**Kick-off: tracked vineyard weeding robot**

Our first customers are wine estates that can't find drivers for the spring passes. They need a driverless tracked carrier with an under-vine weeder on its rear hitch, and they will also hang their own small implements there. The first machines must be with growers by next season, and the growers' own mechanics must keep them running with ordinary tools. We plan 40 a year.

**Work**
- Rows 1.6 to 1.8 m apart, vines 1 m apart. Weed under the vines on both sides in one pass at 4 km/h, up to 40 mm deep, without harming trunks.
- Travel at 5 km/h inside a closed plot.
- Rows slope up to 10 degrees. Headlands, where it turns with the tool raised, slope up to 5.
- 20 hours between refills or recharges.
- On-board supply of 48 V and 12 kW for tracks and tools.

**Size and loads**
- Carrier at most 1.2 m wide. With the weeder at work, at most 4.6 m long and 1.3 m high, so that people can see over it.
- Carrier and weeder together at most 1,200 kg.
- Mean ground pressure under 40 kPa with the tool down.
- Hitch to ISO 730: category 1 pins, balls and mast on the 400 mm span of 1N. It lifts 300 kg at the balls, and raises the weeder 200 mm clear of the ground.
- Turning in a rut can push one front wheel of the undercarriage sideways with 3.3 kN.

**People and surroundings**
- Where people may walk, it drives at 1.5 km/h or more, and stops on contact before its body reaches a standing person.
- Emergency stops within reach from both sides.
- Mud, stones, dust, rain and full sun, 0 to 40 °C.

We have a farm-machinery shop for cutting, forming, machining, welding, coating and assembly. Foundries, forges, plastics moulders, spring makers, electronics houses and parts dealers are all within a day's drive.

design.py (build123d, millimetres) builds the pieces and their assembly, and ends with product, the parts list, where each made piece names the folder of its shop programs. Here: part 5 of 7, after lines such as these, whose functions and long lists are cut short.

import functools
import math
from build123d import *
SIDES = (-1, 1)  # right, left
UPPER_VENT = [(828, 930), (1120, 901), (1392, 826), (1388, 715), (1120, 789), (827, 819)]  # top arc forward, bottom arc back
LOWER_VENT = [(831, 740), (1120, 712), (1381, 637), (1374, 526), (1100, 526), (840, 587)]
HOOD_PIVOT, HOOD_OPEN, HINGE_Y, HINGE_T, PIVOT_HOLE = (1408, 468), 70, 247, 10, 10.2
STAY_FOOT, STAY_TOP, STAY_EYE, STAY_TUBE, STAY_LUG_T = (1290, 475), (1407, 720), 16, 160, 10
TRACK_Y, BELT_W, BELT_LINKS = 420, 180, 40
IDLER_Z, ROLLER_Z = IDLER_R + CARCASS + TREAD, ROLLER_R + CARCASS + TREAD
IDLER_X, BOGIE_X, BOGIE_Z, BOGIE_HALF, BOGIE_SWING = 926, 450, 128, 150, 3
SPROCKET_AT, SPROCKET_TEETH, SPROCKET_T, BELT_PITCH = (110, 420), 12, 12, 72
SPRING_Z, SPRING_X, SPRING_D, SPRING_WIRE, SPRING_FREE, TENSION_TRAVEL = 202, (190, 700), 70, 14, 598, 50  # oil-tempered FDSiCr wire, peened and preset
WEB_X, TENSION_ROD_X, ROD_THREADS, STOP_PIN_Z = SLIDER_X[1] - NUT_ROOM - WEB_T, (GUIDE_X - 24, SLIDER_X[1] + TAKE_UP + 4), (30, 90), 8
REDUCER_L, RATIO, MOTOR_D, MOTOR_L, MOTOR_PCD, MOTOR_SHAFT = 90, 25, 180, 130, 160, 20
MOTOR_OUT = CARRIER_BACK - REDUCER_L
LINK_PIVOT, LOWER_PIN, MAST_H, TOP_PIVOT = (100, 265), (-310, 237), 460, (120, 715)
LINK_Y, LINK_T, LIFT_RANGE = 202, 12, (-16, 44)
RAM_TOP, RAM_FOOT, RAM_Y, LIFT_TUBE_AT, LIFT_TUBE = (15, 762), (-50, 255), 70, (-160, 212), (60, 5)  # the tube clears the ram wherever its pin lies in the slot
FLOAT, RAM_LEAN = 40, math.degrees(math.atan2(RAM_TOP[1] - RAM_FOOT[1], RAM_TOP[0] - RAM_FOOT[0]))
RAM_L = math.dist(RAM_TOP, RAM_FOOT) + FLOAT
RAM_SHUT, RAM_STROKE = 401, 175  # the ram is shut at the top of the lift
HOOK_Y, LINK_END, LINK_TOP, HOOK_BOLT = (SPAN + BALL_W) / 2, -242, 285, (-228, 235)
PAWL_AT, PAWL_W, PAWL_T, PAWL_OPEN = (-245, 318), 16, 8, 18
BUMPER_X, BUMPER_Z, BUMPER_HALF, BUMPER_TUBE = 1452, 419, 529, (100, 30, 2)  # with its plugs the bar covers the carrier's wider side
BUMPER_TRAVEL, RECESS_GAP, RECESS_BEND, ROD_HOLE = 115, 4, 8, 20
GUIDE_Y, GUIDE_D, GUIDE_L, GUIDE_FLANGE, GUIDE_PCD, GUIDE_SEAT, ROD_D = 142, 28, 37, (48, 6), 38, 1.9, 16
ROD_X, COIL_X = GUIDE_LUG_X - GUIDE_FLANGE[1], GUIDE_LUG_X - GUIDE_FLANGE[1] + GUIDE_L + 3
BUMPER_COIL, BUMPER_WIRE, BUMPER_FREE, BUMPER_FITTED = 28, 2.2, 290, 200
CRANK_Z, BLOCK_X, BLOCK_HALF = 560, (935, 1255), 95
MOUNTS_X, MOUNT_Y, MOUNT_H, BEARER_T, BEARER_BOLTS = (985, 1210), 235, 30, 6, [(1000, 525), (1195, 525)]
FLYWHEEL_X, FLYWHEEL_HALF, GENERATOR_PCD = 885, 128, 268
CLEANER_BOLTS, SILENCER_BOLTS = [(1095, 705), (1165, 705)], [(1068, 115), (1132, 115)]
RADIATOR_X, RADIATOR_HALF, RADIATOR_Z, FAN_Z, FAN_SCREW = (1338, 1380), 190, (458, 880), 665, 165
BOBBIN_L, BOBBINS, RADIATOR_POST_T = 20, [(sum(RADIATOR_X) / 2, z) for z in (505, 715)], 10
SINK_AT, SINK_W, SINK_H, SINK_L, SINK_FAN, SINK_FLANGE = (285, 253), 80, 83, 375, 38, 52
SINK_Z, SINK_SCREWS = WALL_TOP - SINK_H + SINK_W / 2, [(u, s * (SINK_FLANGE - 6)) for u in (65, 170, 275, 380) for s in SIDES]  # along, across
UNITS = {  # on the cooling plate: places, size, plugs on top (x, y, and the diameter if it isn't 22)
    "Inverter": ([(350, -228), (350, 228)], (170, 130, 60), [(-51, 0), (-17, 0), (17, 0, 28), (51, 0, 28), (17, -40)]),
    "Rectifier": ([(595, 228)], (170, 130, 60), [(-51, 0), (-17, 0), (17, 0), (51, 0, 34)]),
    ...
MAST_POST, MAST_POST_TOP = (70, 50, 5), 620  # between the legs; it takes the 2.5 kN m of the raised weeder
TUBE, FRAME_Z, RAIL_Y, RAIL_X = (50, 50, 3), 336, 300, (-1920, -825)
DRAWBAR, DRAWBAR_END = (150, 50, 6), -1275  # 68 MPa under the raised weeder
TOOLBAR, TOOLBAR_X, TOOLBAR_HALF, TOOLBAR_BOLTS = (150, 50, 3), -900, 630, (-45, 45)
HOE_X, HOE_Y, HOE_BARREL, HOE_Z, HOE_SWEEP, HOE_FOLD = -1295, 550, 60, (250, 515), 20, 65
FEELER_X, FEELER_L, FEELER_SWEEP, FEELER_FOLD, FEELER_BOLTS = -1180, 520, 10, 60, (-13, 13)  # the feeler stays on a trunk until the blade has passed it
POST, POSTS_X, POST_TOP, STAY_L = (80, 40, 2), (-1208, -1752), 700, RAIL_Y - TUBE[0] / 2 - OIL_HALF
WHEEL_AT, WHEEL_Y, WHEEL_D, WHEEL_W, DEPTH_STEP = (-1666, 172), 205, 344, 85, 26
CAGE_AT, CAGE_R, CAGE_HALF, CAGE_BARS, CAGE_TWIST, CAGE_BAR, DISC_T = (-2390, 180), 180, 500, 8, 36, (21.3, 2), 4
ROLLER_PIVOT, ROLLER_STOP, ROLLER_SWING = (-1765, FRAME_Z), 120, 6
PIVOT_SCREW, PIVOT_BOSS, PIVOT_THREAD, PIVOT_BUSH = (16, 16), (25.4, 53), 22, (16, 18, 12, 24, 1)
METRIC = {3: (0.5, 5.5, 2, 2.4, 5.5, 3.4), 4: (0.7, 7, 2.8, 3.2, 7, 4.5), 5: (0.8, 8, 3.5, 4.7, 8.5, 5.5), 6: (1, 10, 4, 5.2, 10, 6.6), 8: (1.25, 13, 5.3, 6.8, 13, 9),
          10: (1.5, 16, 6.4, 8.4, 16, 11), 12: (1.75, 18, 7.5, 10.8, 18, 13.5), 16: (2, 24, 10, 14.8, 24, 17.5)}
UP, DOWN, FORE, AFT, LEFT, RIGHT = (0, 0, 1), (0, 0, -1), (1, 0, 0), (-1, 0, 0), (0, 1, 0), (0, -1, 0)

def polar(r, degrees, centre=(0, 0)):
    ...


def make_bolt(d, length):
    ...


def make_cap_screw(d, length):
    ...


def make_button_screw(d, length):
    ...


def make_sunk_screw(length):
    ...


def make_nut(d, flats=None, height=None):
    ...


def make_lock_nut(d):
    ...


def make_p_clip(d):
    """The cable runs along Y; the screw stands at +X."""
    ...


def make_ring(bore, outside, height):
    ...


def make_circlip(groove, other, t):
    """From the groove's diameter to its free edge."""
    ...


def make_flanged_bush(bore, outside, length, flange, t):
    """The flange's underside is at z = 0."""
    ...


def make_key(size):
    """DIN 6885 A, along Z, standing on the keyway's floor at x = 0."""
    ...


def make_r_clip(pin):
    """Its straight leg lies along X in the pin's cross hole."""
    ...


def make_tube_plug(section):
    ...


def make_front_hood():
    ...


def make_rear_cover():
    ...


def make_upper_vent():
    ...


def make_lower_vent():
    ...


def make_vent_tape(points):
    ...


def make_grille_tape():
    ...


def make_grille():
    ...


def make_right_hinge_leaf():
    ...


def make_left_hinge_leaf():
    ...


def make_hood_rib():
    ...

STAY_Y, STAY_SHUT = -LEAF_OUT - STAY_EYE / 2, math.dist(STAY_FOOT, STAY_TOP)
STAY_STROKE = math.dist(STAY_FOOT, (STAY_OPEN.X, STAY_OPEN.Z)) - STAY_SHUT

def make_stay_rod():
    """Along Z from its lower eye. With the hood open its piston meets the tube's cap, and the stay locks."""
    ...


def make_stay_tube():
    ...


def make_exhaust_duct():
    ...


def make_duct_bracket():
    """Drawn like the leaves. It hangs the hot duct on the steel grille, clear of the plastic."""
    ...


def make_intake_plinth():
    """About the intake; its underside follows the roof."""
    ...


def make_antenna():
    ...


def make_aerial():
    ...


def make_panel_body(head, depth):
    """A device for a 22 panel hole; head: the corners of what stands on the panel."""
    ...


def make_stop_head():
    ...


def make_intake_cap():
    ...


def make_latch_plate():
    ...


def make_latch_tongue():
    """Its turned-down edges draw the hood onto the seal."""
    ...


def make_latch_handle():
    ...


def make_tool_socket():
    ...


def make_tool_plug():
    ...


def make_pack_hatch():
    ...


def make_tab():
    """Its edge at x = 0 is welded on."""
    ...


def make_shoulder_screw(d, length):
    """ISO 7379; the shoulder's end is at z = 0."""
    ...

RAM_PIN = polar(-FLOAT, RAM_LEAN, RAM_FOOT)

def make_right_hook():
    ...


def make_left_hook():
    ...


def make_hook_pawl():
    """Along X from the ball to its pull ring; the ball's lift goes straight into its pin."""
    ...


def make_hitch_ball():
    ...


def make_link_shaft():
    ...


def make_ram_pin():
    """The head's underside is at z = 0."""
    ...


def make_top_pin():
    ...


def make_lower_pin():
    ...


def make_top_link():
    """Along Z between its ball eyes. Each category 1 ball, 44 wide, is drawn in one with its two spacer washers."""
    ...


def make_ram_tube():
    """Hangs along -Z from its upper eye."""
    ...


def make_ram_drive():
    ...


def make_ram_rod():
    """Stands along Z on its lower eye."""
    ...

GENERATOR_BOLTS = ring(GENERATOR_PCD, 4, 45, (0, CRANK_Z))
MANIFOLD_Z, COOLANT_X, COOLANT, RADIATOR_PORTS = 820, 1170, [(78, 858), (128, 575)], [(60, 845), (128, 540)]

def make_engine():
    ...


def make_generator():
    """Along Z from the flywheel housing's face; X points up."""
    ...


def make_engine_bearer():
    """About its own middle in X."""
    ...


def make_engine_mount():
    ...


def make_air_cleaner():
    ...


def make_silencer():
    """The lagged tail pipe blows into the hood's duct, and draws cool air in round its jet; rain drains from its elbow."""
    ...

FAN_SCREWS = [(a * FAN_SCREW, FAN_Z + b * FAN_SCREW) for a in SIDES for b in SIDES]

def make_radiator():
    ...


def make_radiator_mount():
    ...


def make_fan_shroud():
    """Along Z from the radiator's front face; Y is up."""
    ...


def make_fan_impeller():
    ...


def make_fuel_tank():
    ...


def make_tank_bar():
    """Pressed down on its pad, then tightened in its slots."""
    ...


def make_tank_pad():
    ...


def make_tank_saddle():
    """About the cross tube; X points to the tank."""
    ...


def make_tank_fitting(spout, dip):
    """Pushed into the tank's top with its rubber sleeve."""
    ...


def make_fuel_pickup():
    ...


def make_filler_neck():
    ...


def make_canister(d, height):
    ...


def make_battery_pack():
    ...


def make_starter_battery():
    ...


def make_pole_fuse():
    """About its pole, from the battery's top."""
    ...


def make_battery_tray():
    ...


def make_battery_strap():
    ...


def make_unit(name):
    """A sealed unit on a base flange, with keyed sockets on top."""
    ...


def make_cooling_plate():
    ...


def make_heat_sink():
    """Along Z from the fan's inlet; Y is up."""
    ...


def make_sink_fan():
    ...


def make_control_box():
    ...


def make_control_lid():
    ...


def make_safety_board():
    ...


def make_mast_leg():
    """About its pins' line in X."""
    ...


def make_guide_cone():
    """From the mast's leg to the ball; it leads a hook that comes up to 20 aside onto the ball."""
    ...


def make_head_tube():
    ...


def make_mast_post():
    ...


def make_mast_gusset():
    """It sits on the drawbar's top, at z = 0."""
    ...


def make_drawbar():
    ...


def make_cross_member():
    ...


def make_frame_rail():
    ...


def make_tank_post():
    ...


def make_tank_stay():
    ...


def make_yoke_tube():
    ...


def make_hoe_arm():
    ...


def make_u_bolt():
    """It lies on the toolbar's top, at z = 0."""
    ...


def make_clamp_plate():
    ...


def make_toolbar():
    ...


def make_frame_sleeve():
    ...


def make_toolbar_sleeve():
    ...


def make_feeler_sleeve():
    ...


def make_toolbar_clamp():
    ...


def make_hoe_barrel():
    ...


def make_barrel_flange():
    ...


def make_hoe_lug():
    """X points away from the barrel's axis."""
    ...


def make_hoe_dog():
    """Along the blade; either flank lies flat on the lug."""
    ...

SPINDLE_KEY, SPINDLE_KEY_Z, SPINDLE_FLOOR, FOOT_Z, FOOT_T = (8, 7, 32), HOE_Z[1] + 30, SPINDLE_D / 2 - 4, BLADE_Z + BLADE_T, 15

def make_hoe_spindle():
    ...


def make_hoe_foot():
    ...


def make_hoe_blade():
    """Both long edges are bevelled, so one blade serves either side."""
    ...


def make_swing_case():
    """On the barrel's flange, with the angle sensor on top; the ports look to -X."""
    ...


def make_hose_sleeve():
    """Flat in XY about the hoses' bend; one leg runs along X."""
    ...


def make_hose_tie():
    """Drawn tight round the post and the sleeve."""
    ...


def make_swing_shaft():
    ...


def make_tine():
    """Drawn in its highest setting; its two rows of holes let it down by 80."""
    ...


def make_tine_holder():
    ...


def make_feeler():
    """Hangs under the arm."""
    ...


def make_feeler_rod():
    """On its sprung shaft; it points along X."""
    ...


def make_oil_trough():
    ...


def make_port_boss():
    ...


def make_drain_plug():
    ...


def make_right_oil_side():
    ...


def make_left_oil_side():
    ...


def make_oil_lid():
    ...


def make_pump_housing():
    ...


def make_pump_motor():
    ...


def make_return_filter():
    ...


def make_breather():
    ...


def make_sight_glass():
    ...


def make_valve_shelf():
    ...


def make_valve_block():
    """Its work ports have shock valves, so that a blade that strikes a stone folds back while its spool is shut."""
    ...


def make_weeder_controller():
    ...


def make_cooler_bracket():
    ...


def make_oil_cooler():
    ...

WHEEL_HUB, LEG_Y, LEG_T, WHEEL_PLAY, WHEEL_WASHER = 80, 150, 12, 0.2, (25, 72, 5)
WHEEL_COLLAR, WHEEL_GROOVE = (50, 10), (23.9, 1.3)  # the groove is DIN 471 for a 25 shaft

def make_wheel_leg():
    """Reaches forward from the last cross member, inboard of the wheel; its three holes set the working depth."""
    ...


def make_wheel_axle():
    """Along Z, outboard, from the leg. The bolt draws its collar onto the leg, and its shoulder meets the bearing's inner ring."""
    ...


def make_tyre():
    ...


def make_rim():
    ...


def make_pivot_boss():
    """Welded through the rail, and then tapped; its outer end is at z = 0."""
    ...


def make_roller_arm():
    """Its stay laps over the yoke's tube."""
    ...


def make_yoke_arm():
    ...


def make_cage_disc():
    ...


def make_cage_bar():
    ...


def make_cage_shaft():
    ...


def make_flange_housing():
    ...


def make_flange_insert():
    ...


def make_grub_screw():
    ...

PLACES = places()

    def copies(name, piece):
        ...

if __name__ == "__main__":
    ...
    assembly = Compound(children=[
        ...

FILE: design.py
        *copies("Right hook", make_right_hook()),  # Right hook
        *copies("Left hook", make_left_hook()),  # Left hook
        *copies("Hook pawl", make_hook_pawl()),  # Hook pawl
        *copies("Hook bolt", make_bolt(10, 25)),  # Hook bolt
        *copies("Link shaft", make_link_shaft()),  # Link shaft
        *copies("Link circlip", make_circlip(19, 23.4, 1.2)),  # Link circlip
        *copies("Ram tube", make_ram_tube()),  # Ram tube
        *copies("Ram drive", make_ram_drive()),  # Ram drive
        *copies("Ram rod", make_ram_rod()),  # Ram rod
        *copies("Ram lead clip", make_p_clip(10)),  # Ram lead clip
        *copies("Ram clip screw", make_button_screw(6, 12)),  # Ram clip screw
        *copies("Ram pin", make_ram_pin()),  # Ram pin
        *copies("Ram circlip", make_circlip(19, 23.4, 1.2)),  # Ram circlip
        *copies("Top link", make_top_link()),  # Top link
        *copies("Top pin", make_top_pin()),  # Top pin
        *copies("Lower pin", make_lower_pin()),  # Lower pin
        *copies("Hitch ball", make_hitch_ball()),  # Hitch ball
        *copies("Top clip", make_r_clip(19)),  # Top clip
        *copies("Lower clip", make_r_clip(22)),  # Lower clip
        *copies("Engine", make_engine()),  # Engine
        *copies("Generator", make_generator()),  # Generator
        *copies("Generator bolt", make_bolt(8, 30)),  # Generator bolt
        *copies("Engine bearer", make_engine_bearer()),  # Engine bearer
        *copies("Bearer bolt", make_bolt(10, 25)),  # Bearer bolt
        *copies("Engine mount", make_engine_mount()),  # Engine mount
        *copies("Mount bolt", make_bolt(10, 16)),  # Mount bolt
        *copies("Air cleaner", make_air_cleaner()),  # Air cleaner
        *copies("Cleaner bolt", make_bolt(8, 20)),  # Cleaner bolt
        *copies("Silencer", make_silencer()),  # Silencer
        *copies("Silencer bolt", make_bolt(8, 25)),  # Silencer bolt
        *copies("Radiator", make_radiator()),  # Radiator
        *copies("Radiator mount", make_radiator_mount()),  # Radiator mount

        *copies("Radiator bolt", make_bolt(8, 16)),  # Radiator bolt
        *copies("Fan shroud", make_fan_shroud()),  # Fan shroud
        *copies("Fan impeller", make_fan_impeller()),  # Fan impeller
        *copies("Fan screw", make_cap_screw(6, 16)),  # Fan screw
        *copies("Fuel tank", make_fuel_tank()),  # Fuel tank
        *copies("Tank pad", make_tank_pad()),  # Tank pad
        *copies("Tank saddle", make_tank_saddle()),  # Tank saddle
        *copies("Tank bar", make_tank_bar()),  # Tank bar
        *copies("Tank bolt", make_bolt(6, 10)),  # Tank bolt
        *copies("Filler spud", make_tank_fitting(38, 16)),  # Filler spud
        *copies("Fuel pickup", make_fuel_pickup()),  # Fuel pickup
        *copies("Filler neck", make_filler_neck()),  # Filler neck
        *copies("Fuel filter", make_canister(66, 130)),  # Fuel filter
        *copies("Expansion bottle", make_canister(66, 120)),  # Expansion bottle
        *copies("Bulkhead screw", make_cap_screw(5, 10)),  # Bulkhead screw
        *copies("Battery pack", make_battery_pack()),  # Battery pack
        *copies("Pack hatch", make_pack_hatch()),  # Pack hatch
        *copies("Pack bolt", make_bolt(8, 25)),  # Pack bolt
        *copies("Pack nut", make_lock_nut(8)),  # Pack nut
        *copies("Hatch bolt", make_bolt(8, 16)),  # Hatch bolt
        *copies("Battery tray", make_battery_tray()),  # Battery tray
        *copies("Starter battery", make_starter_battery()),  # Starter battery
        *copies("Pole fuse", make_pole_fuse()),  # Pole fuse
        *copies("Battery strap", make_battery_strap()),  # Battery strap
        *copies("Strap screw", make_cap_screw(6, 12)),  # Strap screw
        *copies("Cooling plate", make_cooling_plate()),  # Cooling plate
        *copies("Plate screw", make_cap_screw(6, 16)),  # Plate screw
        *copies("Heat sink", make_heat_sink()),  # Heat sink
        *copies("Sink fan", make_sink_fan()),  # Sink fan
        *copies("Sink screw", make_cap_screw(5, 12)),  # Sink screw
        *copies("Inverter", make_unit("Inverter")),  # Inverter
        *copies("Rectifier", make_unit("Rectifier")),  # Rectifier
        *copies("Guidance computer", make_unit("Guidance computer")),  # Guidance computer
        *copies("Hitch driver", make_unit("Hitch driver")),  # Hitch driver
        *copies("Main fuse", make_unit("Main fuse")),  # Main fuse
        *copies("Contactor", make_unit("Contactor")),  # Contactor
        *copies("Bus block", make_unit("Bus block")),  # Bus block
        *copies("Tool contactor", make_unit("Tool contactor")),  # Tool contactor
        *copies("Converter", make_unit("Converter")),  # Converter
        *copies("Power module", make_unit("Power module")),  # Power module
        *copies("Unit screw", make_cap_screw(5, 12)),  # Unit screw
        *copies("Control box", make_control_box()),  # Control box
        *copies("Safety board", make_safety_board()),  # Safety board
        *copies("Board screw", make_cap_screw(3, 8)),  # Board screw
        *copies("Control lid", make_control_lid()),  # Control lid
        *copies("Lid screw", make_cap_screw(4, 12)),  # Lid screw
        *copies("Rear cover", make_rear_cover()),  # Rear cover
        *copies("Cover washer", make_ring(6.4, 18, 1.6)),  # Cover washer
        *copies("Cover screw", make_button_screw(6, 12)),  # Cover screw
        *copies("Antenna", make_antenna()),  # Antenna
        *copies("Antenna nut", make_nut(15.88, 24, 8)),  # Antenna nut
        *copies("Aerial", make_aerial()),  # Aerial
        *copies("Aerial nut", make_nut(16, 22, 5)),  # Aerial nut
        *copies("Signal lamp", make_panel_body([(29, 0), (29, 58, 27), (0, 58)], 25)),  # Signal lamp
        *copies("Lamp nut", make_nut(22, 27, 6)),  # Lamp nut
        *copies("Stop body", make_panel_body([(16, 0), (14, 20), (0, 20)], 45)),  # Stop body
        *copies("Stop ring", make_nut(22, 27, 6)),  # Stop ring
        *copies("Stop head", make_stop_head()),  # Stop head
        *copies("Push button", make_panel_body([(15, 0), (15, 8), (11, 9), (11, 12, 2), (0, 12)], 40)),  # Push button
        *copies("Selector", make_panel_body([(15, 0), (15, 9), (9, 10), (8, 24, 3), (0, 24)], 40)),  # Selector
        *copies("Button ring", make_nut(22, 27, 6)),  # Button ring
        *copies("Tool socket", make_tool_socket()),  # Tool socket
        *copies("Socket nut", make_nut(40, 48, 7)),  # Socket nut
        *copies("Tool plug", make_tool_plug()),  # Tool plug
        *copies("Front hood", make_front_hood()),  # Front hood
        *copies("Upper tape", make_vent_tape(UPPER_VENT)),  # Upper tape
        *copies("Lower tape", make_vent_tape(LOWER_VENT)),  # Lower tape
        *copies("Grille tape", make_grille_tape()),  # Grille tape
        *copies("Upper vent", make_upper_vent()),  # Upper vent
        *copies("Lower vent", make_lower_vent()),  # Lower vent
        *copies("Grille", make_grille()),  # Grille
        *copies("Right hinge leaf", make_right_hinge_leaf()),  # Right hinge leaf
        *copies("Left hinge leaf", make_left_hinge_leaf()),  # Left hinge leaf
        *copies("Hood rib", make_hood_rib()),  # Hood rib
        *copies("Hood tab", make_tab()),  # Hood tab
        *copies("Hood washer", make_ring(6.4, 18, 1.6)),  # Hood washer
        *copies("Hood screw", make_button_screw(6, 12)),  # Hood screw
        *copies("Leaf screw", make_button_screw(5, 8)),  # Leaf screw
        *copies("Hinge screw", make_shoulder_screw(10, 6)),  # Hinge screw
        *copies("Stay rod", make_stay_rod()),  # Stay rod
        *copies("Stay tube", make_stay_tube()),  # Stay tube
        *copies("Stay screw", make_shoulder_screw(10, STAY_EYE)),  # Stay screw
        *copies("Exhaust duct", make_exhaust_duct()),  # Exhaust duct
        *copies("Duct bracket", make_duct_bracket()),  # Duct bracket
        *copies("Duct screw", make_button_screw(5, 12)),  # Duct screw
        *copies("Duct nut", make_lock_nut(5)),  # Duct nut
        *copies("Intake plinth", make_intake_plinth()),  # Intake plinth
        *copies("Intake cap", make_intake_cap()),  # Intake cap
        *copies("Intake nut", make_nut(60, 70, 7)),  # Intake nut
        *copies("Latch plate", make_latch_plate()),  # Latch plate
        *copies("Latch nut", make_nut(22, 27, 6)),  # Latch nut
        *copies("Latch handle", make_latch_handle()),  # Latch handle
        *copies("Latch tongue", make_latch_tongue()),  # Latch tongue
        *copies("Latch washer", make_ring(4.3, 12, 1)),  # Latch washer
        *copies("Latch screw", make_cap_screw(4, 10)),  # Latch screw
        *copies("Mast leg", make_mast_leg()),  # Mast leg
        *copies("Guide cone", make_guide_cone()),  # Guide cone
        *copies("Head tube", make_head_tube()),  # Head tube
        *copies("Mast post", make_mast_post()),  # Mast post
        *copies("Mast gusset", make_mast_gusset()),  # Mast gusset
        *copies("Mast plug", make_tube_plug(MAST_POST)),  # Mast plug
        *copies("Drawbar", make_drawbar()),  # Drawbar
        *copies("Drawbar plug", make_tube_plug(DRAWBAR)),  # Drawbar plug
        *copies("Power clip", make_p_clip(20)),  # Power clip
        *copies("Signal clip", make_p_clip(8)),  # Signal clip
        *copies("Clip screw", make_button_screw(6, 8)),  # Clip screw
        *copies("Cross member", make_cross_member()),  # Cross member
        *copies("Frame rail", make_frame_rail()),  # Frame rail
        *copies("Tank post", make_tank_post()),  # Tank post
        *copies("Tank stay", make_tank_stay()),  # Tank stay
        *copies("Oil trough", make_oil_trough()),  # Oil trough
        *copies("Right oil side", make_right_oil_side()),  # Right oil side
        *copies("Left oil side", make_left_oil_side()),  # Left oil side
        *copies("Oil lid", make_oil_lid()),  # Oil lid
        *copies("Port boss", make_port_boss()),  # Port boss
        *copies("Drain washer", make_ring(20.2, 26, 1.5)),  # Drain washer
        *copies("Drain plug", make_drain_plug()),  # Drain plug
        *copies("Valve shelf", make_valve_shelf()),  # Valve shelf
        *copies("Cooler bracket", make_cooler_bracket()),  # Cooler bracket
        *copies("Wheel leg", make_wheel_leg()),  # Wheel leg
        *copies("Pivot boss", make_pivot_boss()),  # Pivot boss
        *copies("Pivot screw", make_shoulder_screw(*PIVOT_SCREW)),  # Pivot screw
        *copies("Pivot bush", make_flanged_bush(*PIVOT_BUSH)),  # Pivot bush
        *copies("Roller arm", make_roller_arm()),  # Roller arm
        *copies("Wheel axle", make_wheel_axle()),  # Wheel axle
        *copies("Yoke tube", make_yoke_tube()),  # Yoke tube
        *copies("Yoke arm", make_yoke_arm()),  # Yoke arm
        *copies("Toolbar", make_toolbar()),  # Toolbar
        *copies("Toolbar sleeve", make_toolbar_sleeve()),  # Toolbar sleeve
        *copies("Frame sleeve", make_frame_sleeve()),  # Frame sleeve
        *copies("Feeler sleeve", make_feeler_sleeve()),  # Feeler sleeve
        *copies("Toolbar plug", make_tube_plug(TOOLBAR)),  # Toolbar plug
        *copies("Toolbar bolt", make_bolt(12, 120)),  # Toolbar bolt
        *copies("Toolbar nut", make_lock_nut(12)),  # Toolbar nut
        *copies("Post plug", make_tube_plug(POST)),  # Post plug
        *copies("Rail plug", make_tube_plug(TUBE)),  # Rail plug
        *copies("Toolbar clamp", make_toolbar_clamp()),  # Toolbar clamp
        *copies("Clamp bolt", make_bolt(12, 80)),  # Clamp bolt
        *copies("Clamp nut", make_lock_nut(12)),  # Clamp nut
        *copies("Hoe arm", make_hoe_arm()),  # Hoe arm
        *copies("U bolt", make_u_bolt()),  # U bolt
        *copies("Clamp plate", make_clamp_plate()),  # Clamp plate
        *copies("U nut", make_lock_nut(12)),  # U nut
        *copies("Hoe barrel", make_hoe_barrel()),  # Hoe barrel
        *copies("Barrel flange", make_barrel_flange()),  # Barrel flange
        *copies("Hoe lug", make_hoe_lug()),  # Hoe lug
        *copies("Hoe bush", make_flanged_bush(40, 44, 26, 53, 2)),  # Hoe bush
        *copies("Hoe spindle", make_hoe_spindle()),  # Hoe spindle
        *copies("Hoe dog", make_hoe_dog()),  # Hoe dog
        *copies("Hoe foot", make_hoe_foot()),  # Hoe foot
        *copies("Spindle circlip", make_circlip(37.5, 48, 1.75)),  # Spindle circlip
        *copies("Spindle key", make_key(SPINDLE_KEY)),  # Spindle key
        *copies("Hoe blade", make_hoe_blade()),  # Hoe blade
        *copies("Blade bolt", make_sunk_screw(40)),  # Blade bolt
        *copies("Blade nut", make_lock_nut(10)),  # Blade nut
        *copies("Swing case", make_swing_case()),  # Swing case
        *copies("Swing shaft", make_swing_shaft()),  # Swing shaft
        *copies("Swing screw", make_cap_screw(8, 25)),  # Swing screw
        *copies("Hose sleeve", make_hose_sleeve()),  # Hose sleeve
        *copies("Hose tie", make_hose_tie()),  # Hose tie
        *copies("Tine holder", make_tine_holder()),  # Tine holder
        *copies("Tine", make_tine()),  # Tine
        *copies("Tine bolt", make_bolt(12, 45)),  # Tine bolt
        *copies("Tine nut", make_lock_nut(12)),  # Tine nut
        *copies("Shear bolt", make_bolt(8, 35)),  # Shear bolt
        *copies("Shear nut", make_lock_nut(8)),  # Shear nut
        *copies("Feeler", make_feeler()),  # Feeler
        *copies("Feeler rod", make_feeler_rod()),  # Feeler rod
        *copies("Feeler bolt", make_bolt(8, 65)),  # Feeler bolt
        *copies("Pump housing", make_pump_housing()),  # Pump housing
        *copies("Pump motor", make_pump_motor()),  # Pump motor
        *copies("Pump screw", make_cap_screw(8, 20)),  # Pump screw
        *copies("Return filter", make_return_filter()),  # Return filter
        *copies("Breather", make_breather()),  # Breather
        *copies("Filter screw", make_cap_screw(8, 16)),  # Filter screw
        *copies("Sight glass", make_sight_glass()),  # Sight glass
        *copies("Valve block", make_valve_block()),  # Valve block
        *copies("Valve screw", make_cap_screw(8, 20)),  # Valve screw
        *copies("Weeder controller", make_weeder_controller()),  # Weeder controller
        *copies("Controller screw", make_cap_screw(5, 65)),  # Controller screw
        *copies("Oil cooler", make_oil_cooler()),  # Oil cooler
        *copies("Cooler bolt", make_bolt(8, 20)),  # Cooler bolt
        *copies("Tyre", make_tyre()),  # Tyre
        *copies("Rim", make_rim()),  # Rim
        *copies("Wheel washer", make_ring(*WHEEL_WASHER)),  # Wheel washer
        *copies("Wheel circlip", make_circlip(WHEEL_GROOVE[0], 29.9, 1.2)),  # Wheel circlip
        *copies("Wheel bolt", make_bolt(12, 35)),  # Wheel bolt
        *copies("Cage shaft", make_cage_shaft()),  # Cage shaft
        *copies("Cage disc", make_cage_disc()),  # Cage disc
        *copies("Cage bar", make_cage_bar()),  # Cage bar
        *copies("Flange housing", make_flange_housing()),  # Flange housing
        *copies("Flange insert", make_flange_insert()),  # Flange insert
        *copies("Grub screw", make_grub_screw()),  # Grub screw
        *copies("Flange bolt", make_bolt(12, 40)),  # Flange bolt
        *copies("Flange washer", make_ring(13, 24, 2.5)),  # Flange washer
        *copies("Flange nut", make_lock_nut(12)),  # Flange nut
    ])

    S235, S355, C45, ALLOY, ALU, SHEET_ALU = "mild steel S235", "structural steel S355", "steel C45", "alloy steel 42CrMo4", "aluminium 6061-T6", "aluminium 5052-H32"
    BLACK, SLATE, RED, ORANGE, PALE = "#17181a paint", "#2c2f35 paint", "#c4161c paint", "#f5480f plastic", "#aeb9b6 paint"
    STAINLESS, ZINC, RUBBER = "stainless steel 304", "zinc steel", "black rubber"

    def made(folder, material, finish):
        return {"folder": folder, "material": material, "finish": finish}

    def bought(name, finish, grams, material="steel", **more):
        return {"bought": name, "finish": finish, "grams": grams, "material": material, **more}

    def thread(male, d, pitch, z0, z1):
        return {"male": male, "d": d, "pitch": pitch, "from": [0, 0, z0], "to": [0, 0, z1]}

    def thread_at(d, start, way, depth):
        return {"male": False, "d": d, "pitch": METRIC[d][0], "from": start, "to": tuple(Vector(start) + Vector(way) * depth)}

    def tapped(d, points, z, depth):
        return [thread_at(d, (x, y, z), UP, depth) for x, y in points]

    ENGINE_THREADS = [*(thread_at(8, (FLYWHEEL_X, y, z), FORE, 22) for y, z in GENERATOR_BOLTS),
                      *(thread_at(10, (x, s * BLOCK_HALF, z), (0, -s, 0), 24) for s in SIDES for x, z in BEARER_BOLTS),
                      *(thread_at(8, (x, -BLOCK_HALF, z), LEFT, 20) for x, z in CLEANER_BOLTS), *tapped(8, SILENCER_BOLTS, MANIFOLD_Z, -20)]
    RADIATOR_THREADS = [*(thread_at(6, (RADIATOR_X[1], y, z), AFT, 14) for y, z in FAN_SCREWS), *(thread_at(8, (x, s * RADIATOR_HALF, z), (0, -s, 0), 14) for s in SIDES for x, z in BOBBINS)]

    def every(*names):
        return [f"{name}-{k + 1}" for name in names for k in range(len(PLACES[name]))]

    def share(k, count, *names):
        """The k-th of count equal shares of each piece's copies."""
        return [copy for name in names for copy in every(name)[k * len(PLACES[name]) // count:(k + 1) * len(PLACES[name]) // count]]

    def pairs(a, b, how, count=1):
        """Joins each copy of a to each copy of b, share by share."""
        return [[p, q, how] for k in range(count) for p in share(k, count, a) for q in share(k, count, b)]

    def put(which, way=UP, travel=600):
        return [{"put": every(which) if isinstance(which, str) else which, "from": way, "travel": travel}]

    def axial(which, travel, sense=1):
        """Steps that bring copies in along their own Z."""
        ways = {}
        for copy in every(which) if isinstance(which, str) else which:
            name, _, number = copy.rpartition("-")
            way = Plane(PLACES[name][int(number) - 1]).z_dir * sense
            ways.setdefault(tuple(round(c, 4) + 0.0 for c in way), []).append(copy)
        return [step for way, batch in ways.items() for step in put(batch, way, travel)]

    def sideways(name, travel, sense=1):
        """Steps that bring the right copies in from the right and the left ones from the left."""
        return [step for k, s in enumerate(SIDES) for step in put(share(k, 2, name), (0, s * sense, 0), travel)]

    def group(name, steps, way, travel):
        return [{"group": name, "steps": steps}, {"put": ["@" + name], "from": way, "travel": travel}]

    def hinge(name, on, at, y=0, **more):
        return {"name": name, "type": "hinge", "on": on, "moves": name, "at": [at[0], y, at[1]], "axis": LEFT, **more}

    def wheel_steps(kind, axle, k):
        """One bearing and its circlip, the axle, the other bearing and circlip, then seals and caps."""
        inner, outer, clips, seals, caps = (share(k, 4, f"{kind} {name}") for name in ("bearing inner", "bearing outer", "circlip", "seal", "cap"))
        side = lambda n, way: [*put([inner[n], outer[n]], way, 40), *put([clips[n]], way, 30)]
        out, inward = (0, SIDES[k // 2], 0), (0, -SIDES[k // 2], 0)
        return [*put([f"{kind}-{k + 1}"]), *side(0, inward), *put([axle], out, 130), *side(1, out), *axial(seals, 30, -1), *axial(caps, 30)]

    def track_steps(k):
        own, out, inward, hand = (lambda *names: share(k, 2, *names)), (0, SIDES[k], 0), (0, -SIDES[k], 0), HANDS[k]
        frame = [*put(own("Right beam half")), *put(own("Left beam half"), LEFT, 40), *put(own("Spring anchor"), DOWN, 200), *put(own("Guide rail"), DOWN, 200), *put(own("Drive plate"), inward, 100),
                 *put(own("Sleeve lug", "Belt slide"), UP, 100), *put(own("Axle sleeve", "Front sleeve"), out, 200)]
        fork = [*put(own("Fork slider")), *put(own("Fork web"), DOWN, 100), *put(own("Fork crosshead"), FORE, 30), *put(own("Fork cheek"), UP, 160)]
        front, rear = wheel_steps("Idler", *own("Front axle"), 2 * k + 1), wheel_steps("Idler", *own("Rear axle"), 2 * k)
        hub = [*put(own("Bogie hub")), *axial(own("Bogie bush"), 40, -1), *axial(own("Bogie seal"), 20), *put(own("Bogie pin"), out, 150)]
        plates = own("Bogie plate")[::SIDES[k]]
        bogie = [*hub, *put(plates[:1], RIGHT, 40), *put(plates[1:], LEFT, 40),
                 *(step for n in (2 * k, 2 * k + 1) for step in group(f"roller {n + 1}", wheel_steps("Roller", f"Roller axle-{n + 1}", n), DOWN, 200)), *axial(own("Roller bolt"), 40)]
        cups, cones = own("Taper cup"), own("Taper cone")
        shaft = [*put(own("Drive shaft")), *put(cones[:1], out, 90), *put(cones[1:], inward, 90)]
        carrier = [*put(own("Bearing carrier")), *put(own("Shaft seal"), inward, 120), *put(cups[:1], inward, 120), *group(f"{hand} shaft", shaft, inward, 160), *put(cups[1:], inward, 80), *put(own("Bearing shim"), inward, 80)]
        motor = [*put(own("Reducer housing", "Reducer output", "Reducer input")), *put(own("Motor stator", "Motor rotor"), inward, 60), *axial(own("Motor bolt"), 110),
                 *put(own("Brake body", "Brake disc"), inward, 80), *axial(own("Brake screw"), 80), *axial(own("Encoder magnet"), 30), *put(own("Encoder"), inward, 30), *axial(own("Encoder screw"), 30)]
        guide = [*put(own("Spring guide")), *put(own("Spring seat"), AFT, 40)]
        recoil = [*put(own("Tension rod")), *put(own("Rod seat"), FORE, 140), *put(own("Recoil spring"), AFT, 570), *group(f"{hand} spring guide", guide, AFT, 520), *put(own("Stop nut"), AFT, 40), *put(own("Stop pin"), UP, 40)]
        tensioner = [*group(f"{hand} fork", fork, UP, 100), *put(own("Tension nut"), DOWN, 120), *group(f"{hand} recoil unit", recoil, AFT, 570)]
        return [*group(f"{hand} track frame", frame, UP, 100), *group(f"{hand} tensioner", tensioner, FORE, 650), *axial(own("Seat bolt"), 30), *axial(own("Jack bolt"), 30),
                *group(f"{hand} front idler", front, FORE, 250), *axial(own("Front axle bolt"), 50), *group(f"{hand} rear idler", rear, AFT, 250), *axial(own("Rear axle bolt"), 40),
                *group(f"{hand} bogie", bogie, DOWN, 250), *axial(own("Bogie bolt"), 40), *group(f"{hand} carrier", carrier, inward, 150), *group(f"{hand} motor", motor, inward, 80),
                *axial(own("Carrier bolt"), 80), *put(own("Sprocket hub"), out, 80), *axial(own("Hub washer"), 30), *axial(own("Hub bolt"), 40), *axial(own("Hub cap"), 30), *put(own("Sprocket"), out, 80), *axial(own("Sprocket bolt"), 40),
                {"put": own("Rubber track"), "in_place": "wound"}]  # the endless belt is worked over the wheels, with the fork drawn back by its tension nut

    def hoe_steps(k):
        own = lambda *names: share(k, 2, *names)
        spindle = [*put(own("Hoe spindle")), *put(own("Hoe dog"), DOWN, 230), *put(own("Hoe foot"), DOWN, 40), *put(own("Hoe blade"), DOWN, 40), *axial(own("Blade bolt"), 50), *axial(own("Blade nut"), 30)]
        key_way, out, inward = tuple(Plane(PLACES["Spindle key"][k]).x_dir), (0, SIDES[k], 0), (0, -SIDES[k], 0)
        return [*put(own("Hoe arm")), *axial(own("Feeler sleeve"), 60), *put(own("Tine holder"), inward, 30), *put(own("Hoe barrel"), AFT, 100), *put(own("Barrel flange"), UP, 40), *put(own("Hoe lug"), out, 30),
                *axial(own("Hoe bush"), 40), *group(f"{HANDS[k]} spindle", spindle, DOWN, 400), *put(own("Spindle circlip"), UP, 70),
                *put(own("Spindle key"), key_way, 30), *put(own("Swing case", "Swing shaft"), UP, 80), *axial(own("Swing screw"), 150),
                *put(own("Tine"), inward, 50), *axial(own("Tine bolt", "Shear bolt"), 100), *axial(own("Tine nut", "Shear nut"), 40), *put(own("Feeler", "Feeler rod"), DOWN, 60), *axial(own("Feeler bolt"), 80)]

    def sleeves(tube):
        return [f"Frame sleeve-{k + 1}" for k, host in enumerate(SLEEVED) if host == tube]

    HANDS = ("right", "left")
    HOOKS = every("Right hook", "Left hook")
    SLEEVED = [tube for tube in ("Frame rail-1", "Frame rail-2", "Drawbar-1") for _ in range(2)]
    HOOD = ["Front hood", "Upper tape", "Lower tape", "Grille tape", "Upper vent", "Lower vent", "Grille", "Right hinge leaf", "Left hinge leaf", "Leaf screw", "Hood rib", "Hood tab", "Hood washer", "Hood screw",
            "Exhaust duct", "Duct bracket", "Duct screw", "Duct nut", "Intake plinth", "Intake cap", "Intake nut", "Latch plate", "Latch nut"]
    HOE = ["Hoe spindle", "Hoe dog", "Hoe foot", "Spindle circlip", "Spindle key", "Hoe blade", "Blade bolt", "Blade nut", "Swing shaft"]
    bodies = {"hull": ["Belly-1"], "bumper": every("Bumper bar", "Bumper rod", "Rod screw", "Bumper strip", "Bumper plug", "Bumper collar", "Bumper flag", "Bumper screw"), "hood": every(*HOOD) + ["Stay screw-2"],
              "stay": every("Stay rod"), "stay tube": every("Stay tube"), "latch": every("Latch handle", "Latch tongue", "Latch washer", "Latch screw"), "fan": every("Fan impeller"),
              "hitch": every("Lower link", "Lift tube", "Ram lug", "Link bush", "Right hook", "Left hook", "Hook bolt"), "float": ["Ram pin-2", "Ram circlip-2"], "ram": every("Ram tube", "Ram drive"), "ram rod": every("Ram rod"), "top link": every("Top link"),
              "roller frame": every("Roller arm", "Pivot bush", "Yoke tube", "Yoke arm", "Flange housing", "Flange bolt", "Flange washer", "Flange nut"),
              "cage roller": every("Cage shaft", "Cage disc", "Cage bar", "Flange insert", "Grub screw")}
    along_ram = {"at": [RAM_PIN[0], RAM_Y, RAM_PIN[1]], "axis": [RAM_TOP[0] - RAM_PIN[0], 0, RAM_TOP[1] - RAM_PIN[1]]}
    joints = [
        hinge("hitch", "hull", LINK_PIVOT, range=LIFT_RANGE, after={"float": FLOAT}), hinge("weeder", "hitch", LOWER_PIN), hinge("top link", "hull", TOP_PIVOT), hinge("ram", "hull", RAM_TOP, RAM_Y),
        {"name": "ram rod", "type": "slide", "on": "ram", "moves": "ram rod", **along_ram, "range": [RAM_L - RAM_SHUT - RAM_STROKE, RAM_L - RAM_SHUT], "holds_by": ["Ram tube-1", "Ram rod-1"]},
        {"name": "float", "type": "slide", "on": "hitch", "moves": "float", **along_ram, "range": [-FLOAT, FLOAT], "holds_by": "load"},
        hinge("roller frame", "weeder", ROLLER_PIVOT, range=[-ROLLER_SWING, ROLLER_SWING], after={"float": FLOAT, "hitch": LIFT_RANGE[1]}, holds_by="load"), hinge("cage roller", "roller frame", CAGE_AT),
        hinge("hood", "hull", HOOD_PIVOT, range=[0, HOOD_OPEN], after={"latch": 90}), hinge("stay", "hull", STAY_FOOT, STAY_Y),
        {"name": "stay tube", "type": "slide", "on": "stay", "moves": "stay tube", "at": [STAY_FOOT[0], STAY_Y, STAY_FOOT[1]], "axis": [STAY_TOP[0] - STAY_FOOT[0], 0, STAY_TOP[1] - STAY_FOOT[1]], "range": [0, STAY_STROKE],
         "holds_by": ["Stay tube-1", "Stay rod-1"]},
        {"name": "latch", "type": "hinge", "on": "hood", "moves": "latch", "at": tuple(PLACES["Latch plate"][0].position), "axis": tuple(Plane(PLACES["Latch plate"][0]).z_dir), "range": [0, 90], "holds_by": ["Latch handle-1", "Latch plate-1"]},
        {"name": "bumper", "type": "slide", "on": "hull", "moves": "bumper", "at": [BUMPER_X, GUIDE_Y, BUMPER_Z], "axis": AFT, "range": [0, BUMPER_TRAVEL]},
        {"name": "fan", "type": "hinge", "on": "hull", "moves": "fan", "at": [RADIATOR_X[1], 0, FAN_Z], "axis": FORE},
    ]
    stops = [{"joint": "hood", "at": HOOD_OPEN, "between": ["Stay tube-1", "Stay rod-1"]}, {"joint": "bumper", "at": 0, "between": ["Bumper flag-1", "Bumper guide-1"]},
             {"joint": "bumper", "at": BUMPER_TRAVEL, "between": ["Bumper bar-1", "Front wall-1"]}, *({"joint": "float", "at": s * FLOAT, "between": ["Ram pin-2", "Ram lug-1"]} for s in SIDES),
             *({"joint": "roller frame", "at": s * ROLLER_SWING, "between": ["Roller arm-1", "Pivot screw-2"]} for s in SIDES)]
    couples, springs = [], []
    drives = [{"joint": "hitch", "by": ["Ram tube-1", "Ram rod-1"], "rated": 2350, "peak": 2900, "speed": 10, "brake": True},  # 16 kN, 20 at peak, on 0.148 m; 300 kg asks 8.3 kN
              {"joint": "fan", "by": ["Fan shroud-1", "Fan impeller-1"], "rated": 0.4, "peak": 0.8, "speed": 15000}]
    for k, (hand, s) in enumerate(zip(HANDS, SIDES)):
        own, y, n = (lambda *names: share(k, 2, *names)), s * TRACK_Y, k + 1
        turning = lambda kind, i: share(i, 4, kind, f"{kind} bearing outer", f"{kind} circlip", f"{kind} seal")
        bodies |= {f"{hand} sprocket": own("Sprocket", "Sprocket bolt", "Sprocket hub", "Hub washer", "Hub bolt", "Hub cap", "Drive shaft", "Taper cone", "Reducer output"),
                   f"{hand} rotor": own("Motor rotor", "Reducer input", "Brake disc", "Encoder magnet"),
                   f"{hand} tensioner": own("Fork slider", "Fork web", "Fork crosshead", "Fork cheek", "Front axle", "Front axle bolt", "Tension nut", "Tension rod", "Rod seat", "Stop nut", "Stop pin")
                   + share(2 * k + 1, 4, "Idler bearing inner", "Idler cap"),
                   f"{hand} rear idler": turning("Idler", 2 * k), f"{hand} front idler": turning("Idler", 2 * k + 1),
                   f"{hand} bogie": own("Bogie plate", "Bogie hub", "Bogie bush", "Bogie seal", "Roller axle", "Roller bearing inner", "Roller cap", "Roller bolt"),
                   f"{hand} rear roller": turning("Roller", 2 * k), f"{hand} front roller": turning("Roller", 2 * k + 1),
                   f"{hand} pawl": own("Hook pawl"), f"{hand} sink fan": own("Sink fan"), f"{hand} hoe": own(*HOE), f"{hand} feeler": own("Feeler rod"), f"{hand} gauge wheel": own("Tyre", "Rim")}
        joints += [hinge(f"{hand} sprocket", "hull", SPROCKET_AT, y), hinge(f"{hand} rotor", "hull", SPROCKET_AT, s * (TRACK_Y + MOTOR_OUT)), hinge(f"{hand} rear idler", "hull", (0, IDLER_Z), y),
                   {"name": f"{hand} tensioner", "type": "slide", "on": "hull", "moves": f"{hand} tensioner", "at": [WEB_X, y, SPRING_Z], "axis": AFT, "range": [0, TENSION_TRAVEL]},
                   hinge(f"{hand} front idler", f"{hand} tensioner", (IDLER_X, IDLER_Z), y), hinge(f"{hand} bogie", "hull", (BOGIE_X, BOGIE_Z), y, range=[-BOGIE_SWING, BOGIE_SWING]),
                   hinge(f"{hand} rear roller", f"{hand} bogie", (BOGIE_X - BOGIE_HALF, ROLLER_Z), y), hinge(f"{hand} front roller", f"{hand} bogie", (BOGIE_X + BOGIE_HALF, ROLLER_Z), y),
                   hinge(f"{hand} gauge wheel", "weeder", WHEEL_AT, s * WHEEL_Y),
                   hinge(f"{hand} pawl", "hitch", PAWL_AT, s * HOOK_Y, axis=RIGHT, range=[0, PAWL_OPEN], holds_by=[f"Hook pawl-{n}", HOOKS[k]]),
                   hinge(f"{hand} sink fan", "hull", (SINK_AT[0], SINK_Z), s * SINK_AT[1], axis=FORE),
                   {"name": f"{hand} hoe", "type": "hinge", "on": "weeder", "moves": f"{hand} hoe", "at": [HOE_X, s * HOE_Y, HOE_Z[1]], "axis": [0, 0, s], "range": [0, HOE_FOLD]},
                   {"name": f"{hand} feeler", "type": "hinge", "on": "weeder", "moves": f"{hand} feeler", "at": [FEELER_X, s * HOE_Y, FRAME_Z - 90], "axis": [0, 0, s], "range": [0, FEELER_FOLD], "holds_by": own("Feeler rod", "Feeler")}]
        stops += [{"joint": f"{hand} tensioner", "at": 0, "between": own("Stop nut", "Spring guide")}, {"joint": f"{hand} tensioner", "at": TENSION_TRAVEL, "between": own("Rod seat", "Spring guide")},
                  {"joint": f"{hand} hoe", "at": 0, "between": own("Hoe dog", "Hoe lug")}]
        couples += [{"follows": f"{hand} rotor", "drive": f"{hand} sprocket", "ratio": RATIO, "between": own("Reducer input", "Reducer output"), "unit": True},
                    *({"follows": f"{hand} {name}", "drive": f"{hand} sprocket", "between": [wheel, f"Sprocket-{n}"], "belt": f"Rubber track-{n}"}
                      for name, wheel in zip(("rear idler", "front idler", "rear roller", "front roller"), own("Idler", "Roller")))]
        springs += [{"copy": f"Recoil spring-{n}", "from": ["hull", [SPRING_X[0], y, SPRING_Z]], "to": [f"{hand} tensioner", [SPRING_X[1], y, SPRING_Z]]},
                    {"copy": f"Bumper spring-{n}", "from": ["hull", [COIL_X, s * GUIDE_Y, BUMPER_Z]], "to": ["bumper", [COIL_X + BUMPER_FITTED, s * GUIDE_Y, BUMPER_Z]]}]
        drives += [{"joint": f"{hand} sprocket", "by": own("Motor stator", "Motor rotor"), "rated": 300, "peak": 500, "speed": 720, "brake": True},  # 13 N m x 25 x 0.94; 120 rpm is 6.2 km/h
                   {"joint": f"{hand} sink fan", "by": own("Heat sink", "Sink fan"), "rated": 0.012, "peak": 0.024, "speed": 30000},
                   {"joint": f"{hand} hoe", "by": own("Swing case", "Swing shaft"), "rated": 150, "peak": 150, "speed": 400}]  # at the relief valve's 140 bar, on 4.5 L/min; passing a vine at 4 km/h asks 250 deg/s
    weeder = list(PLACES)[list(PLACES).index("Mast leg"):]
    moving = {copy for copies_of in bodies.values() for copy in copies_of}
    bodies["weeder"] = [copy for copy in every(*weeder, "Lower pin", "Hitch ball", "Lower clip") if copy not in moving] + ["Top pin-2", "Top clip-2"]

    # Welds are MIG fillets. Nuts on bolts are self-locking; screws in tapped holes go in with medium threadlocker, and flanges that hold oil with sealant
    joins = [
        *(j for name in ("Belly", "Cross tube", "Pivot tube", "Rear wall", "Wall brace", "Front wall", "Deck", "Bulkhead") for j in pairs(name, "Hull side", "weld")),
        *pairs("Skirt", "Hull side", "weld", 2), *pairs("Skirt", "Deck", "weld"), *pairs("Hinge lug", "Deck", "weld"), *pairs("Stay lug", "Deck", "weld"), *pairs("Radiator post", "Deck", "weld"),
        *pairs("Guide lug", "Hull side", "weld", 2), *pairs("Link stop", "Hull side", "weld", 2), *pairs("Deck", "Front wall", "weld"), *pairs("Striker", "Bulkhead", "weld"),
        *([tab, host, "weld"] for tab, host in zip(every("Plate tab"), every("Rear wall", "Rear wall", "Hull side"))), *([f"Stub axle-{k + 1}", f"Cross tube-{k % 2 + 1}", "weld"] for k in range(4)),

        *([f"Cover tab-{k + 1}", ("Rear wall-1", "Bulkhead-1")[k % 2], "weld"] for k in range(4)), *pairs("Wall brace", "Rear wall", "weld"), *pairs("Tower plate", "Rear wall", "weld"),
        *pairs("Seam seal", "Bulkhead", "clamp"), *pairs("Bumper collar", "Bumper rod", "clamp", 2), *pairs("Bumper strip", "Bumper bar", "glue"), *pairs("Bumper plug", "Bumper bar", "press"),
        *pairs("Left beam half", "Right beam half", "weld", 2), *pairs("Spring anchor", "Right beam half", "weld", 2), *pairs("Spring anchor", "Left beam half", "weld", 2),
        *([copy, half, "weld"] for k, (inner, outer) in enumerate((("Left beam half-1", "Right beam half-1"), ("Right beam half-2", "Left beam half-2")))
          for half, welded in ((inner, share(k, 2, "Drive plate") + share(2 * k, 4, "Guide rail", "Belt slide")), (outer, share(k, 2, "Sleeve lug") + share(2 * k + 1, 4, "Guide rail", "Belt slide"))) for copy in welded),
        *pairs("Axle sleeve", "Drive plate", "weld", 2), *pairs("Axle sleeve", "Sleeve lug", "weld", 2), *pairs("Front sleeve", "Drive plate", "weld", 2), *pairs("Front sleeve", "Belt slide", "weld", 2),
        *pairs("Fork web", "Fork slider", "weld", 2), *pairs("Fork crosshead", "Fork slider", "weld", 2), *pairs("Fork cheek", "Fork crosshead", "weld", 2),
        *pairs("Spring guide", "Spring seat", "weld", 2), *pairs("Rod seat", "Tension rod", "weld", 2), *pairs("Stop pin", "Tension rod", "press", 2),
        *(j for kind in ("Idler", "Roller") for name in ("bearing outer", "seal") for j in pairs(f"{kind} {name}", kind, "press", 4)), *pairs("Hub cap", "Sprocket hub", "press", 2),
        *pairs("Bogie bush", "Bogie hub", "press", 2), *pairs("Bogie seal", "Bogie hub", "press", 2), *pairs("Shaft seal", "Bearing carrier", "press", 2), *pairs("Taper cup", "Bearing carrier", "press", 2), *pairs("Taper cone", "Drive shaft", "press", 2),
        *pairs("Lift tube", "Lower link", "weld"), *pairs("Ram lug", "Lift tube", "weld"), *([hook, link, "weld"] for hook, link in zip(HOOKS, every("Lower link"))), *pairs("Link bush", "Lower link", "press", 2),
        *pairs("Link circlip", "Link shaft", "snap"), *pairs("Ram circlip", "Ram pin", "snap", 2), *pairs("Spindle circlip", "Hoe spindle", "snap", 2), *pairs("Wheel circlip", "Wheel axle", "snap", 2),
        *pairs("Filler spud", "Fuel tank", "press"), *pairs("Fuel pickup", "Fuel tank", "press"), *pairs("Pole fuse", "Starter battery", "clamp"),
        *([pad, host, "glue"] for pad, host in zip(every("Tank pad"), every("Tank bar", "Hull side"))), *pairs("Tank saddle", "Cross tube", "glue", 2),
        *(j for tape, mesh, count in (("Upper tape", "Upper vent", 2), ("Lower tape", "Lower vent", 2), ("Grille tape", "Grille", 1)) for j in pairs(tape, "Front hood", "glue") + pairs(tape, mesh, "glue", count)),
        *([rib, leaf, "weld"] for rib, leaf in zip(every("Hood rib"), every("Right hinge leaf", "Left hinge leaf"))), *pairs("Hood tab", "Hood rib", "weld", 2), *pairs("Exhaust duct", "Duct bracket", "weld"),
        *pairs("Tool plug", "Tool socket", "press"),  # the plug is held by its own latch
        *pairs("Mast post", "Mast leg", "weld"), *pairs("Guide cone", "Mast leg", "weld", 2), *pairs("Mast gusset", "Mast post", "weld"), *pairs("Mast gusset", "Drawbar", "weld"),
        *pairs("Mast post", "Drawbar", "weld"), *pairs("Mast plug", "Mast post", "press"), *pairs("Drawbar plug", "Drawbar", "press"),
        *pairs("Head tube", "Mast leg", "weld", 2), *pairs("Drawbar", "Head tube", "weld"), ["Drawbar-1", "Cross member-1", "weld"], ["Drawbar-1", "Cross member-2", "weld"], *pairs("Cross member", "Frame rail", "weld"),
        *(j for name in ("Tank post", "Pivot boss") for j in pairs(name, "Frame rail", "weld", 2)), *([leg, "Cross member-3", "weld"] for leg in every("Wheel leg")),
        *(j for k, side in enumerate(("Right oil side-1", "Left oil side-1")) for j in (
            [f"Tank stay-{3 * k + 1}", f"Tank post-{2 * k + 2}", "weld"], [f"Tank stay-{3 * k + 2}", f"Tank post-{2 * k + 1}", "weld"], [f"Tank stay-{3 * k + 3}", f"Tank stay-{3 * k + 1}", "weld"],
            [f"Tank stay-{3 * k + 2}", side, "weld"], [f"Tank stay-{3 * k + 3}", side, "weld"], ["Valve shelf-1", f"Tank stay-{3 * k + 1}", "weld"], ["Oil trough-1", side, "weld"], ["Oil lid-1", side, "weld"])),
        *pairs("Oil lid", "Oil trough", "weld"), ["Port boss-1", "Right oil side-1", "weld"], ["Port boss-2", "Oil trough-1", "weld"], ["Cooler bracket-1", "Cross member-3", "weld"],
        *(j for name in ("Roller arm", "Yoke arm") for j in pairs(name, "Yoke tube", "weld")), *pairs("Pivot bush", "Roller arm", "press", 2), *pairs("Toolbar plug", "Toolbar", "press"),
        *([plug, tube, "press"] for plug, tube in zip(every("Post plug"), every("Tank post") + every("Tank stay")[::3])), *([plug, f"{tube}-{k + 1}", "press"] for k in range(2) for plug, tube in zip(share(k, 2, "Rail plug"), ("Frame rail", "Frame rail", "Hoe arm"))),
        *pairs("Hoe barrel", "Hoe arm", "weld", 2), *pairs("Tine holder", "Hoe arm", "weld", 2), *pairs("Barrel flange", "Hoe barrel", "weld", 2), *pairs("Hoe bush", "Hoe barrel", "press", 2), *pairs("Hoe foot", "Hoe spindle", "weld", 2),
        *pairs("Hoe lug", "Hoe barrel", "weld", 2), *pairs("Hoe dog", "Hoe spindle", "weld", 2), *pairs("Hose tie", "Hose sleeve", "tie", 2), *([tie, post, "tie"] for tie, post in zip(every("Hose tie"), every("Tank post")[1::2])),
        *([sleeve, tube, "weld"] for sleeve, tube in zip(every("Frame sleeve"), SLEEVED)), *pairs("Feeler sleeve", "Hoe arm", "weld", 2), *pairs("Toolbar sleeve", "Toolbar", "weld"),
        *pairs("Cage disc", "Cage shaft", "weld"), *([bar, f"Cage disc-{disc}", "weld"] for k in range(2) for bar in share(k, 2, "Cage bar") for disc in (2, 1 + 2 * k)),
    ]

    hull = [*put("Belly"), *sideways("Hull side", 100), *put("Cross tube", LEFT, 700), *sideways("Stub axle", 120), *put("Rear wall", AFT, 400), *put("Wall brace", FORE, 300), *put("Front wall", FORE, 100),
            *put("Deck"), *sideways("Skirt", 150), *put("Tower plate", AFT, 100), *put("Plate tab", UP, 60), *put("Bulkhead", UP, 700), *put("Striker", FORE, 60), *sideways("Cover tab", 60), *put(every("Hinge lug", "Stay lug", "Radiator post"), UP, 60), *sideways("Guide lug", 40, -1), *put("Pivot tube", AFT, 100), *sideways("Link stop", 30)]
    rear_guides, front_guides = ([*axial(share(k, 2, "Bumper guide"), 40), *axial(share(k, 2, "Guide screw"), 20)] for k in range(2))
    bumper = [*rear_guides, *put("Spring washer", UP, 60), *put("Bumper spring", UP, 60), *put("Bumper collar", UP, 60), *put("Bumper rod", FORE, 360),
              *axial("Bumper flag", 30), *axial("Bumper screw", 30), *put("Bumper bar", FORE, 110), *axial("Rod screw", 20), *put("Bumper strip", FORE, 40), *axial("Bumper plug", 40)]
    sensors = [*axial("Bumper sensor", 30), *axial("Sensor nut", 45)]
    lift = [*put("Lift tube"), *put(["Ram lug-1"], LEFT, 250), *put(["Ram lug-2"], LEFT, 250), *sideways("Lower link", 50), *axial("Link bush", 30),
            *(step for k, s in enumerate(SIDES) for step in put([HOOKS[k], f"Hook pawl-{k + 1}"], (0, s, 0), 40)), *axial("Hook bolt", 30)]
    engine = [*put("Engine"), *put("Generator", AFT, 50), *axial("Generator bolt", 50), *sideways("Engine bearer", 200), *axial("Bearer bolt", 40),
              *put("Air cleaner", RIGHT, 200), *axial("Cleaner bolt", 30), *put("Silencer", UP, 200), *axial("Silencer bolt", 40)]
    radiator = [*put("Radiator"), *axial("Radiator mount", 30), *put(every("Fan shroud", "Fan impeller"), FORE, 60), *axial("Fan screw", 30)]
    control = [*put("Control box"), *put("Safety board", UP, 80), *axial("Board screw", 70), *put("Control lid", UP, 30), *axial("Lid screw", 30)]
    electrics = [*put("Cooling plate"), *put("Plate grommet", UP, 30), *put(every("Heat sink", "Sink fan"), DOWN, 60), *axial("Sink screw", 90), *put(every(*UNITS), UP, 100), *group("control box", control, UP, 100), *axial("Unit screw", 100)]
    cover = [*put("Rear cover"), *axial("Antenna", 40), *axial("Antenna nut", 30), *axial("Aerial", 40), *axial("Aerial nut", 30), *axial("Signal lamp", 40), *axial("Lamp nut", 30),
             *axial(every("Stop body", "Stop head"), 60), *axial("Stop ring", 50), *axial(every("Push button", "Selector"), 60), *axial("Button ring", 50), *axial("Tool socket", 40), *axial("Socket nut", 30)]
    hood = [*put("Front hood"), *(step for name in ("Upper tape", "Lower tape", "Upper vent", "Lower vent") for step in sideways(name, 60, -1)), *put("Grille tape", AFT, 20), *put("Grille", AFT, 20),
            {"group": "duct", "steps": [*put("Exhaust duct"), *put("Duct bracket", RIGHT, 20)]}, {"put": ["@duct"], "path": [(-6, 0, 0), (0, 0, -90)]}, *axial("Duct screw", 20), *axial("Duct nut", 20),
            *axial("Intake plinth", 30), *axial("Intake cap", 60), *axial("Intake nut", 30),
            *axial(every("Latch plate", "Latch handle"), 40), *axial("Latch nut", 30), *axial("Latch tongue", 40, -1), *axial("Latch washer", 20), *axial("Latch screw", 20)]
    tank = [*put("Oil trough"), *put("Right oil side", RIGHT, 40), *put("Left oil side", LEFT, 40), *put("Oil lid", UP, 40), *axial("Port boss", 30)]
    pack = [*put("Pack hatch"), *put("Battery pack", UP, 40), *axial("Pack bolt", 40), *axial("Pack nut", 30)]
    cage = [*put("Cage shaft"), *put(["Cage disc-2"], LEFT, 600), *put(["Cage disc-1"], RIGHT, 100), *put(["Cage disc-3"], LEFT, 100),
            *(step for k in range(2 * CAGE_BARS) for step in put([f"Cage bar-{k + 1}"], (polar(1, 360 * k / CAGE_BARS + 40)[0], 0, polar(1, 360 * k / CAGE_BARS + 40)[1]), 100)),
            *put(["Flange housing-1", "Flange insert-1"], RIGHT, 60), *put(["Flange housing-2", "Flange insert-2"], LEFT, 60), *axial("Grub screw", 60)]
    roller = [*put("Yoke tube"), *put("Roller arm", FORE, 60), *sideways("Yoke arm", 60), *axial("Pivot bush", 20), *group("cage", cage, AFT, 400), *axial("Flange bolt", 50), *axial("Flange washer", 27), *axial("Flange nut", 22)]
    weeder_steps = [
        *put("Drawbar"), *sideways("Head tube", 60), *put("Mast post", UP, 60), *put("Mast gusset", UP, 60), *sideways("Mast leg", 100), *axial("Guide cone", 30), *put("Cross member", UP, 100), *sideways("Frame rail", 60), *axial(sleeves("Drawbar-1") + sleeves("Frame rail-1") + sleeves("Frame rail-2"), 60), *put("Wheel leg", DOWN, 250),
        *put("Cooler bracket", UP, 60), *axial("Pivot boss", 60), *put("Tank post", UP, 60),
        *put(every("Tank stay")[::3], FORE, 60), *put([stay for k, stay in enumerate(every("Tank stay")) if k % 3], UP, 200), *put("Valve shelf", UP, 120), *group("oil tank", tank, UP, 300),
        *(step for k in range(2) for step in group(f"{HANDS[k]} wheel", [*put(share(k, 2, "Tyre", "Rim")), *axial(share(k, 2, "Wheel axle"), 120, -1), *axial(share(k, 2, "Wheel washer"), 20), *axial(share(k, 2, "Wheel circlip"), 20)], DOWN, 300)),
        *axial("Wheel bolt", 40),
        *group("roller", roller, AFT, 300), *axial("Pivot screw", 50), *group("toolbar", [*put("Toolbar"), *axial("Toolbar sleeve", 60)], UP, 100), *axial("Toolbar plug", 40), *put("Toolbar clamp", UP, 150), *axial("Clamp bolt", 90), *axial("Clamp nut", 30),
        *axial("Toolbar bolt", 140), *axial("Toolbar nut", 30), *(step for k in range(2) for step in group(f"{HANDS[k]} hoe unit", hoe_steps(k), AFT, 200)), *put("U bolt", UP, 140), *put("Clamp plate", DOWN, 40), *axial("U nut", 30),
        *axial(every("Post plug", "Rail plug", "Mast plug", "Drawbar plug"), 30),
        *axial(every("Power clip", "Signal clip"), 40), *axial("Clip screw", 20), *axial("Drain washer", 20), *axial("Drain plug", 30),
        *put("Valve block", UP, 200), *axial("Valve screw", 40), *put("Weeder controller", UP, 100), *axial("Controller screw", 80), *put(every("Pump housing", "Pump motor"), UP, 260), *axial("Pump screw", 40), *put(every("Return filter", "Breather"), UP, 180), *axial("Filter screw", 30), *axial("Sight glass", 30),
        *put("Oil cooler", RIGHT, 60), *axial("Cooler bolt", 40), {"put": every("Hose sleeve"), "in_place": "threaded"}, {"put": every("Hose tie"), "in_place": "tied"}, *axial("Lower pin", 85), *axial("Hitch ball", 60), *put("Lower clip", UP, 70)]
